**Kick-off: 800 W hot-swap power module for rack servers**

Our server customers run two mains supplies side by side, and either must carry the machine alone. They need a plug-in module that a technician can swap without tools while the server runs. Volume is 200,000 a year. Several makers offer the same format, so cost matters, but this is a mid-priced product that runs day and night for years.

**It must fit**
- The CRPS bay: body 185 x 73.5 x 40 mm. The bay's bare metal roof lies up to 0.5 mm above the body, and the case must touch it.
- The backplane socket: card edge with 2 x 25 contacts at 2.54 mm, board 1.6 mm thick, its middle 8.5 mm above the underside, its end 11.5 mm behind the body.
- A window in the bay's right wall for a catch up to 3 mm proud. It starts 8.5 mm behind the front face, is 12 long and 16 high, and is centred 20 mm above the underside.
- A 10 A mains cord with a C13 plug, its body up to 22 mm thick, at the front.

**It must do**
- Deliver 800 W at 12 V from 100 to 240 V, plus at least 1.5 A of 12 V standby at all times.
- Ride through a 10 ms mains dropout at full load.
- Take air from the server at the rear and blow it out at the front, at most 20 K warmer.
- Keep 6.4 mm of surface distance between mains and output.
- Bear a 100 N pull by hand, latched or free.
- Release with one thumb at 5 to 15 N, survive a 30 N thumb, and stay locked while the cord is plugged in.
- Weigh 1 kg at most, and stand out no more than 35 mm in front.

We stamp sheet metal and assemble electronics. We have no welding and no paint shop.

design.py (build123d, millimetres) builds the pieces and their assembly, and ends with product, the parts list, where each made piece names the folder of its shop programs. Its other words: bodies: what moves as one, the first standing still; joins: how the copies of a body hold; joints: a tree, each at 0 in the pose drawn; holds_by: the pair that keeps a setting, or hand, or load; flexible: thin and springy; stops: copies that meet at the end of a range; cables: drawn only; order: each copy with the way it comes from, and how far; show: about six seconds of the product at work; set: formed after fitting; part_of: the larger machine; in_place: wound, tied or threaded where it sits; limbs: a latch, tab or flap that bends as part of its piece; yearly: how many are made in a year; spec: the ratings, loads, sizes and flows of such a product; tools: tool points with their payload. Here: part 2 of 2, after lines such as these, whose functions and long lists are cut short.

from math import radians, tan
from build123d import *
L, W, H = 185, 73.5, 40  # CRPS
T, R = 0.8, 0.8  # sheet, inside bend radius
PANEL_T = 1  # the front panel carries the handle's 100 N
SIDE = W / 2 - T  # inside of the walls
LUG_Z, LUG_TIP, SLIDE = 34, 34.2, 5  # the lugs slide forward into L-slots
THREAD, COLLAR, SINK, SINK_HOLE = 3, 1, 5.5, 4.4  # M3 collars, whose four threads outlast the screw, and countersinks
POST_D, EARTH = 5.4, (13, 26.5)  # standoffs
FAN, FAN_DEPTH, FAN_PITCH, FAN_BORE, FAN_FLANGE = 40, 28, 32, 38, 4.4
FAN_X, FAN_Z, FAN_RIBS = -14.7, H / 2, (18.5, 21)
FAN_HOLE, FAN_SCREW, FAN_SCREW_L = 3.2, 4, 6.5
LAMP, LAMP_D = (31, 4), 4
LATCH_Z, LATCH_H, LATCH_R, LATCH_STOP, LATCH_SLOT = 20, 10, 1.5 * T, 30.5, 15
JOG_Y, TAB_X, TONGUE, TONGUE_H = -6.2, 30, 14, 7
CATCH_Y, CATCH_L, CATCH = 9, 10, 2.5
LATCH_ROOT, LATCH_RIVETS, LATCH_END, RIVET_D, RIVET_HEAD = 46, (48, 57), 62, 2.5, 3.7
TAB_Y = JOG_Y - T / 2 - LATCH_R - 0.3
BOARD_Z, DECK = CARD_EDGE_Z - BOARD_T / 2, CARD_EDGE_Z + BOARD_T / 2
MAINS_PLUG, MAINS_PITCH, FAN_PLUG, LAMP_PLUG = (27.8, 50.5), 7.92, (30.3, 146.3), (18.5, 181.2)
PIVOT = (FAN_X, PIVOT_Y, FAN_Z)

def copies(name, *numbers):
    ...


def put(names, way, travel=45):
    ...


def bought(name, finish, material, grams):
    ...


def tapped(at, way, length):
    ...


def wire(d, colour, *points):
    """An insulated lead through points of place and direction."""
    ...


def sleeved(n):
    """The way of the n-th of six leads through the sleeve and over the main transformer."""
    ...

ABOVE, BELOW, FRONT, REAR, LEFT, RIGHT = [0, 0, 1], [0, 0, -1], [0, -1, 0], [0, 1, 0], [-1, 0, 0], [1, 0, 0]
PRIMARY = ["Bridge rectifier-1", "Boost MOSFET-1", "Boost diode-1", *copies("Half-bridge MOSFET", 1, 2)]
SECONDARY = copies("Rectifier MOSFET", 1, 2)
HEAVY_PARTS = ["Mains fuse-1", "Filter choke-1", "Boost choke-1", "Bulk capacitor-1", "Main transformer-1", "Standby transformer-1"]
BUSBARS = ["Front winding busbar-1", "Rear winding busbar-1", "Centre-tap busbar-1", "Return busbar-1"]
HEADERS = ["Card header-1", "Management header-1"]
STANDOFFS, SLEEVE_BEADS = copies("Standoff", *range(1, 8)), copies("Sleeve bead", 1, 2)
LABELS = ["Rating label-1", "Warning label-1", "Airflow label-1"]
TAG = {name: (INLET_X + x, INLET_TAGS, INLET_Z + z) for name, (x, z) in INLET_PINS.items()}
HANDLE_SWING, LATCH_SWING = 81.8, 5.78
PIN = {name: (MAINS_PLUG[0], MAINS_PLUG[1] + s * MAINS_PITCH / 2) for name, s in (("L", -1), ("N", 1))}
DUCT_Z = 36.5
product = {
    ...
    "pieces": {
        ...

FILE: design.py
        "Standoff": bought("thin-sheet self-clinching standoff M3 x 7.7, barrel 5.4, for sheet from 0.63", "zinc steel", "steel", 1)
        | {"threads": [tapped((0, 0, 0), ABOVE, BOARD_Z)]},
        "Toothed washer": bought("toothed lock washer DIN 6797 A 3.2", "zinc steel", "steel", 0.05),
        "Earth lug": bought("crimp ring terminal M3 for 1 mm2", "tin", "copper", 0.6),
        # every M3 screw has a locking patch on its thread
        "Earth screw": {"bought": "ISO7045 M3x4"},
        "Board screw": {"bought": "ISO7045 M3x5"},

        "Sink screw": {"bought": "ISO7045 M3x6"},
        "Long sink screw": {"bought": "ISO7045 M3x8"},
        "Device screw": {"bought": "ISO7045 M3x8"},
        "Long device screw": {"bought": "ISO7045 M3x10"},
        "Fan screw": bought("thread-forming fan screw 4 x 6.5, pan head 6.6", "zinc steel", "steel", 1.1)
        | {"threads": [{"male": True, "d": FAN_SCREW, "pitch": -1.4, "from": [0, 0, 0], "to": [0, 0, -FAN_SCREW_L]}]},
        "Case screw": bought("countersunk cross screw M3 x 3, undercut head", "zinc steel", "steel", 0.2)
        | {"threads": [{"male": True, "d": THREAD, "pitch": 0.5, "from": [0, 0, -0.6], "to": [0, 0, -3]}]},
        "Wave washer": {"bought": "DIN137 M2"},
        "Pivot rivet": bought("semi-tubular shoulder rivet, shoulder 2.1 x 1.3, tenon 1.5 x 2, flat head 3.4", "zinc steel", "steel", 0.1) | {"set": True},
        "Latch rivet": bought("semi-tubular rivet 2.5 x 3, countersunk head 3.7", "zinc steel", "steel", 0.1) | {"set": True},
    },
    "bodies": {"case": ["Base-1"], "handle": ["Handle bail-1", "Handle grip-1"], "rotor": ["Fan rotor-1"]},
    "joins": [
        ["Handle grip-1", "Handle bail-1", "overmould"],
        ["Latch tab-1", "Latch spring-1", "snap"],
        ["Cover-1", "Earthing spring-1", "stake"],
        *[[rivet, "Front panel-1", "stake"] for rivet in copies("Pivot rivet", 1, 2)],
        *[[standoff, "Base-1", "press"] for standoff in STANDOFFS],  # clinched: the sheet flows into a groove behind a flush head
        ["Floor liner-1", "Base-1", "glue"],
        ["Roof liner-1", "Cover-1", "glue"],
        ["Status LED-1", "Front panel-1", "snap"],
        ["Hub label-1", "Front panel-1", "glue"],
        *[[label, "Cover-1", "glue"] for label in LABELS],
        *[["Silicone bead-1", part, "glue"] for part in ("Bulk capacitor-1", "Main board-1")],
        *[["Choke bead-1", part, "glue"] for part in ("Filter choke-1", "Boost choke-1", "Main board-1")],
        *[[bead, part, "glue"] for bead in SLEEVE_BEADS for part in ("Lead sleeve-1", "Bulk capacitor-1")],
        ["Card header-1", "Control card-1", "solder"],
        ["Management header-1", "Management card-1", "solder"],
        *[[part, "Main board-1", "solder"] for part in PRIMARY + SECONDARY + HEAVY_PARTS + HEADERS + BUSBARS],
    ],
    "joints": [
        {"name": "handle", "type": "hinge", "on": "case", "moves": "handle", "at": PIVOT, "axis": LEFT, "range": [-HANDLE_SWING, HANDLE_SWING],
         "holds_by": ["Wave washer-1", "Handle bail-1"]},
        {"name": "fan", "type": "hinge", "on": "case", "moves": "rotor", "at": [FAN_X, PANEL_T, FAN_Z], "axis": REAR},
    ],
    "limbs": [{"name": "latch", "of": "Latch spring-1", "box": [[TAB_X - 2, TAB_Y - TONGUE - 1, -LATCH_H], [W, LATCH_ROOT, LATCH_H]],
               "at": [SIDE - T / 2, LATCH_ROOT, 0], "axis": BELOW, "range": [0, LATCH_SWING], "with": ["Latch tab-1"]}],
    "stops": [{"joint": "latch", "at": LATCH_SWING, "between": ["latch", "Front panel-1"]},
              {"joint": "handle", "at": HANDLE_SWING, "between": ["Handle grip-1", "Fan screw-2"]},
              {"joint": "handle", "at": -HANDLE_SWING, "between": ["Handle grip-1", "Fan screw-1"]}],
    "cables": [  # soldered and sleeved at the inlet; at the board they end in crimped plugs (the mains one latches), which are not drawn
        wire(2.4, "brown", (TAG["L"], REAR), ((26.5, 37, 29), REAR), ((*PIN["L"], 24), BELOW), ((*PIN["L"], DECK + 9), BELOW)),
        wire(2.4, "blue", (TAG["N"], REAR), ((30, 38, 22), REAR), ((31, 49, 28), REAR), ((*PIN["N"], 23), BELOW), ((*PIN["N"], DECK + 9), BELOW)),
        wire(2.4, "green", (TAG["E"], REAR), ((27, EARTH[1], 15), BELOW), ((EARTH[0] + 9.5, EARTH[1], BOARD_Z + 1.9), LEFT)),
        # fan and lamp leads cross the mains side, so they have reinforced insulation, 0.4 thick, and a sleeve
        *[wire(1.4, colour, ((FAN_X + 19, PANEL_T + FAN_DEPTH, 27 + 0.75 * dy), REAR), *sleeved(n),
               ((FAN_PLUG[0] - 6, FAN_PLUG[1] + dy, DUCT_Z), RIGHT), ((FAN_PLUG[0], FAN_PLUG[1] + dy, 28), BELOW), ((FAN_PLUG[0], FAN_PLUG[1] + dy, DECK + 6), BELOW))
          for n, (colour, dy) in enumerate((("blue", -3), ("yellow", -1), ("red", 1), ("black", 3)))],
        *[wire(1.4, colour, ((LAMP[0] + 1.25 * dx, 8, LAMP[1]), REAR), ((LAMP[0] + 0.75 * dx, 21, LAMP[1]), REAR), ((LAMP[0] + 0.75 * dx, 28, 18), ABOVE),
               ((21, 30 + 0.75 * dx, DUCT_Z - 1), LEFT), *sleeved(n), ((LAMP_PLUG[0] + dx - 3, 168, DUCT_Z), REAR),
               ((LAMP_PLUG[0] + dx, LAMP_PLUG[1], 26), BELOW), ((LAMP_PLUG[0] + dx, LAMP_PLUG[1], DECK + 6), BELOW))
          for n, colour, dx in ((4, "black", 1), (5, "red", -1))],
    ],
    "order": [
        put("Base-1", ABOVE), put(STANDOFFS, BELOW),
        {"group": "handle", "steps": [put("Handle bail-1", ABOVE), put("Handle grip-1", FRONT)]},  # the grip is moulded in place
        {"group": "front", "steps": [
            put("Front panel-1", ABOVE), put("Hub label-1", FRONT), put("@handle", FRONT),
            put(copies("Wave washer", 1, 2), ABOVE), put("Pivot rivet-1", LEFT, 5), put("Pivot rivet-2", RIGHT, 5),
            {"put": ["Fan frame-1", "Fan rotor-1"], "path": [[0.9, 0, 0], [0, 45, 0]]},
            put(copies("Fan screw", 1, 2, 3, 4), FRONT),
            put("Status LED-1", FRONT), put("Mains inlet-1", ABOVE)]},
        put("@front", FRONT), put(copies("Case screw", 1, 2), LEFT), put("Case screw-3", RIGHT), put("Case screw-4", BELOW),
        {"put": ["Latch spring-1"], "path": [[-CATCH - 1, 0, 0], [0, -80, 0]]},
        put(copies("Latch rivet", 1, 2), RIGHT), put("Latch tab-1", FRONT),
        put("Toothed washer-1", ABOVE), put("Earth lug-1", ABOVE), put("Earth screw-1", ABOVE), put("Floor liner-1", ABOVE),
        {"group": "primary", "steps": [put("Primary heat sink-1", ABOVE), put("Primary thermal pad-1", RIGHT), put(PRIMARY, RIGHT),
                                       put(copies("Device screw", 1, 2, 3, 4) + ["Long device screw-1"], RIGHT)]},
        {"group": "secondary", "steps": [put("Secondary heat sink-1", ABOVE), put("Secondary thermal pad-1", RIGHT), put(SECONDARY, RIGHT),
                                         put(copies("Long device screw", 2, 3), RIGHT)]},
        {"group": "control", "steps": [put("Control card-1", ABOVE), put("Card header-1", RIGHT)]},
        {"group": "management", "steps": [put("Management card-1", ABOVE), put("Management header-1", RIGHT)]},
        {"group": "converter", "steps": [
            put("Main board-1", ABOVE), put(BUSBARS, BELOW), put("@primary", ABOVE), put("@secondary", ABOVE),
            put(copies("Sink screw", 1, 2) + copies("Long sink screw", 1, 2), BELOW), put("@control", ABOVE), put("@management", ABOVE), put(HEAVY_PARTS, ABOVE),
            {"put": ["Silicone bead-1", "Choke bead-1"], "in_place": "poured"}]},
        put("@converter", ABOVE), put(copies("Board screw", *range(1, 7)), ABOVE),  # then the three plugs are pushed on from above
        {"put": SLEEVE_BEADS, "in_place": "poured"}, put("Lead sleeve-1", ABOVE),
        {"group": "lid", "steps": [put("Cover-1", ABOVE), put("Earthing spring-1", BELOW), put("Roof liner-1", BELOW)]},
        {"put": ["@lid"], "path": [[0, SLIDE, 0], [0, 0, 45]]},
        put("Case screw-5", ABOVE), put("Case screw-6", LEFT), put("Case screw-7", RIGHT), put(LABELS, ABOVE),
    ],
    "show": [
        {"light": True, "seconds": 0.5},
        {"move": {"fan": 1440}, "seconds": 2, "steady": True},
        {"move": {"handle": HANDLE_SWING}, "seconds": 1},
        {"move": {"handle": 0}, "seconds": 1},
        {"move": {"latch": LATCH_SWING}, "seconds": 0.8},
        {"move": {"latch": 0}, "seconds": 0.7},
    ],
    "part_of": "rack server",
    "spec": {
        "volts": 230, "watts": 800, "grams": 800,
        "loads": [{"on": "Handle grip-1", "newtons": 100, "way": FRONT}, {"joint": "latch", "newtons": 30},
                  {"on": "Mains inlet-1", "newtons": 60, "way": REAR}],
        "live": {part: 400 for part in PRIMARY + HEAVY_PARTS + ["Control card-1", "Primary heat sink-1"]},
        "amps": dict(zip(BUSBARS, (52, 52, 66, 66))),
        "mates": [["Base-1", "CRPS"], ["Main board-1", "card edge 2 x 25 at 2.54"], ["Mains inlet-1", "C14"], ["Fan frame-1", "fan 40"]],
        "swap": {"pull": FRONT, "grip": "Handle grip-1", "release": "latch", "tools": False},
        "air": {"in": REAR, "watts": 60, "rise": 15},
    },
}
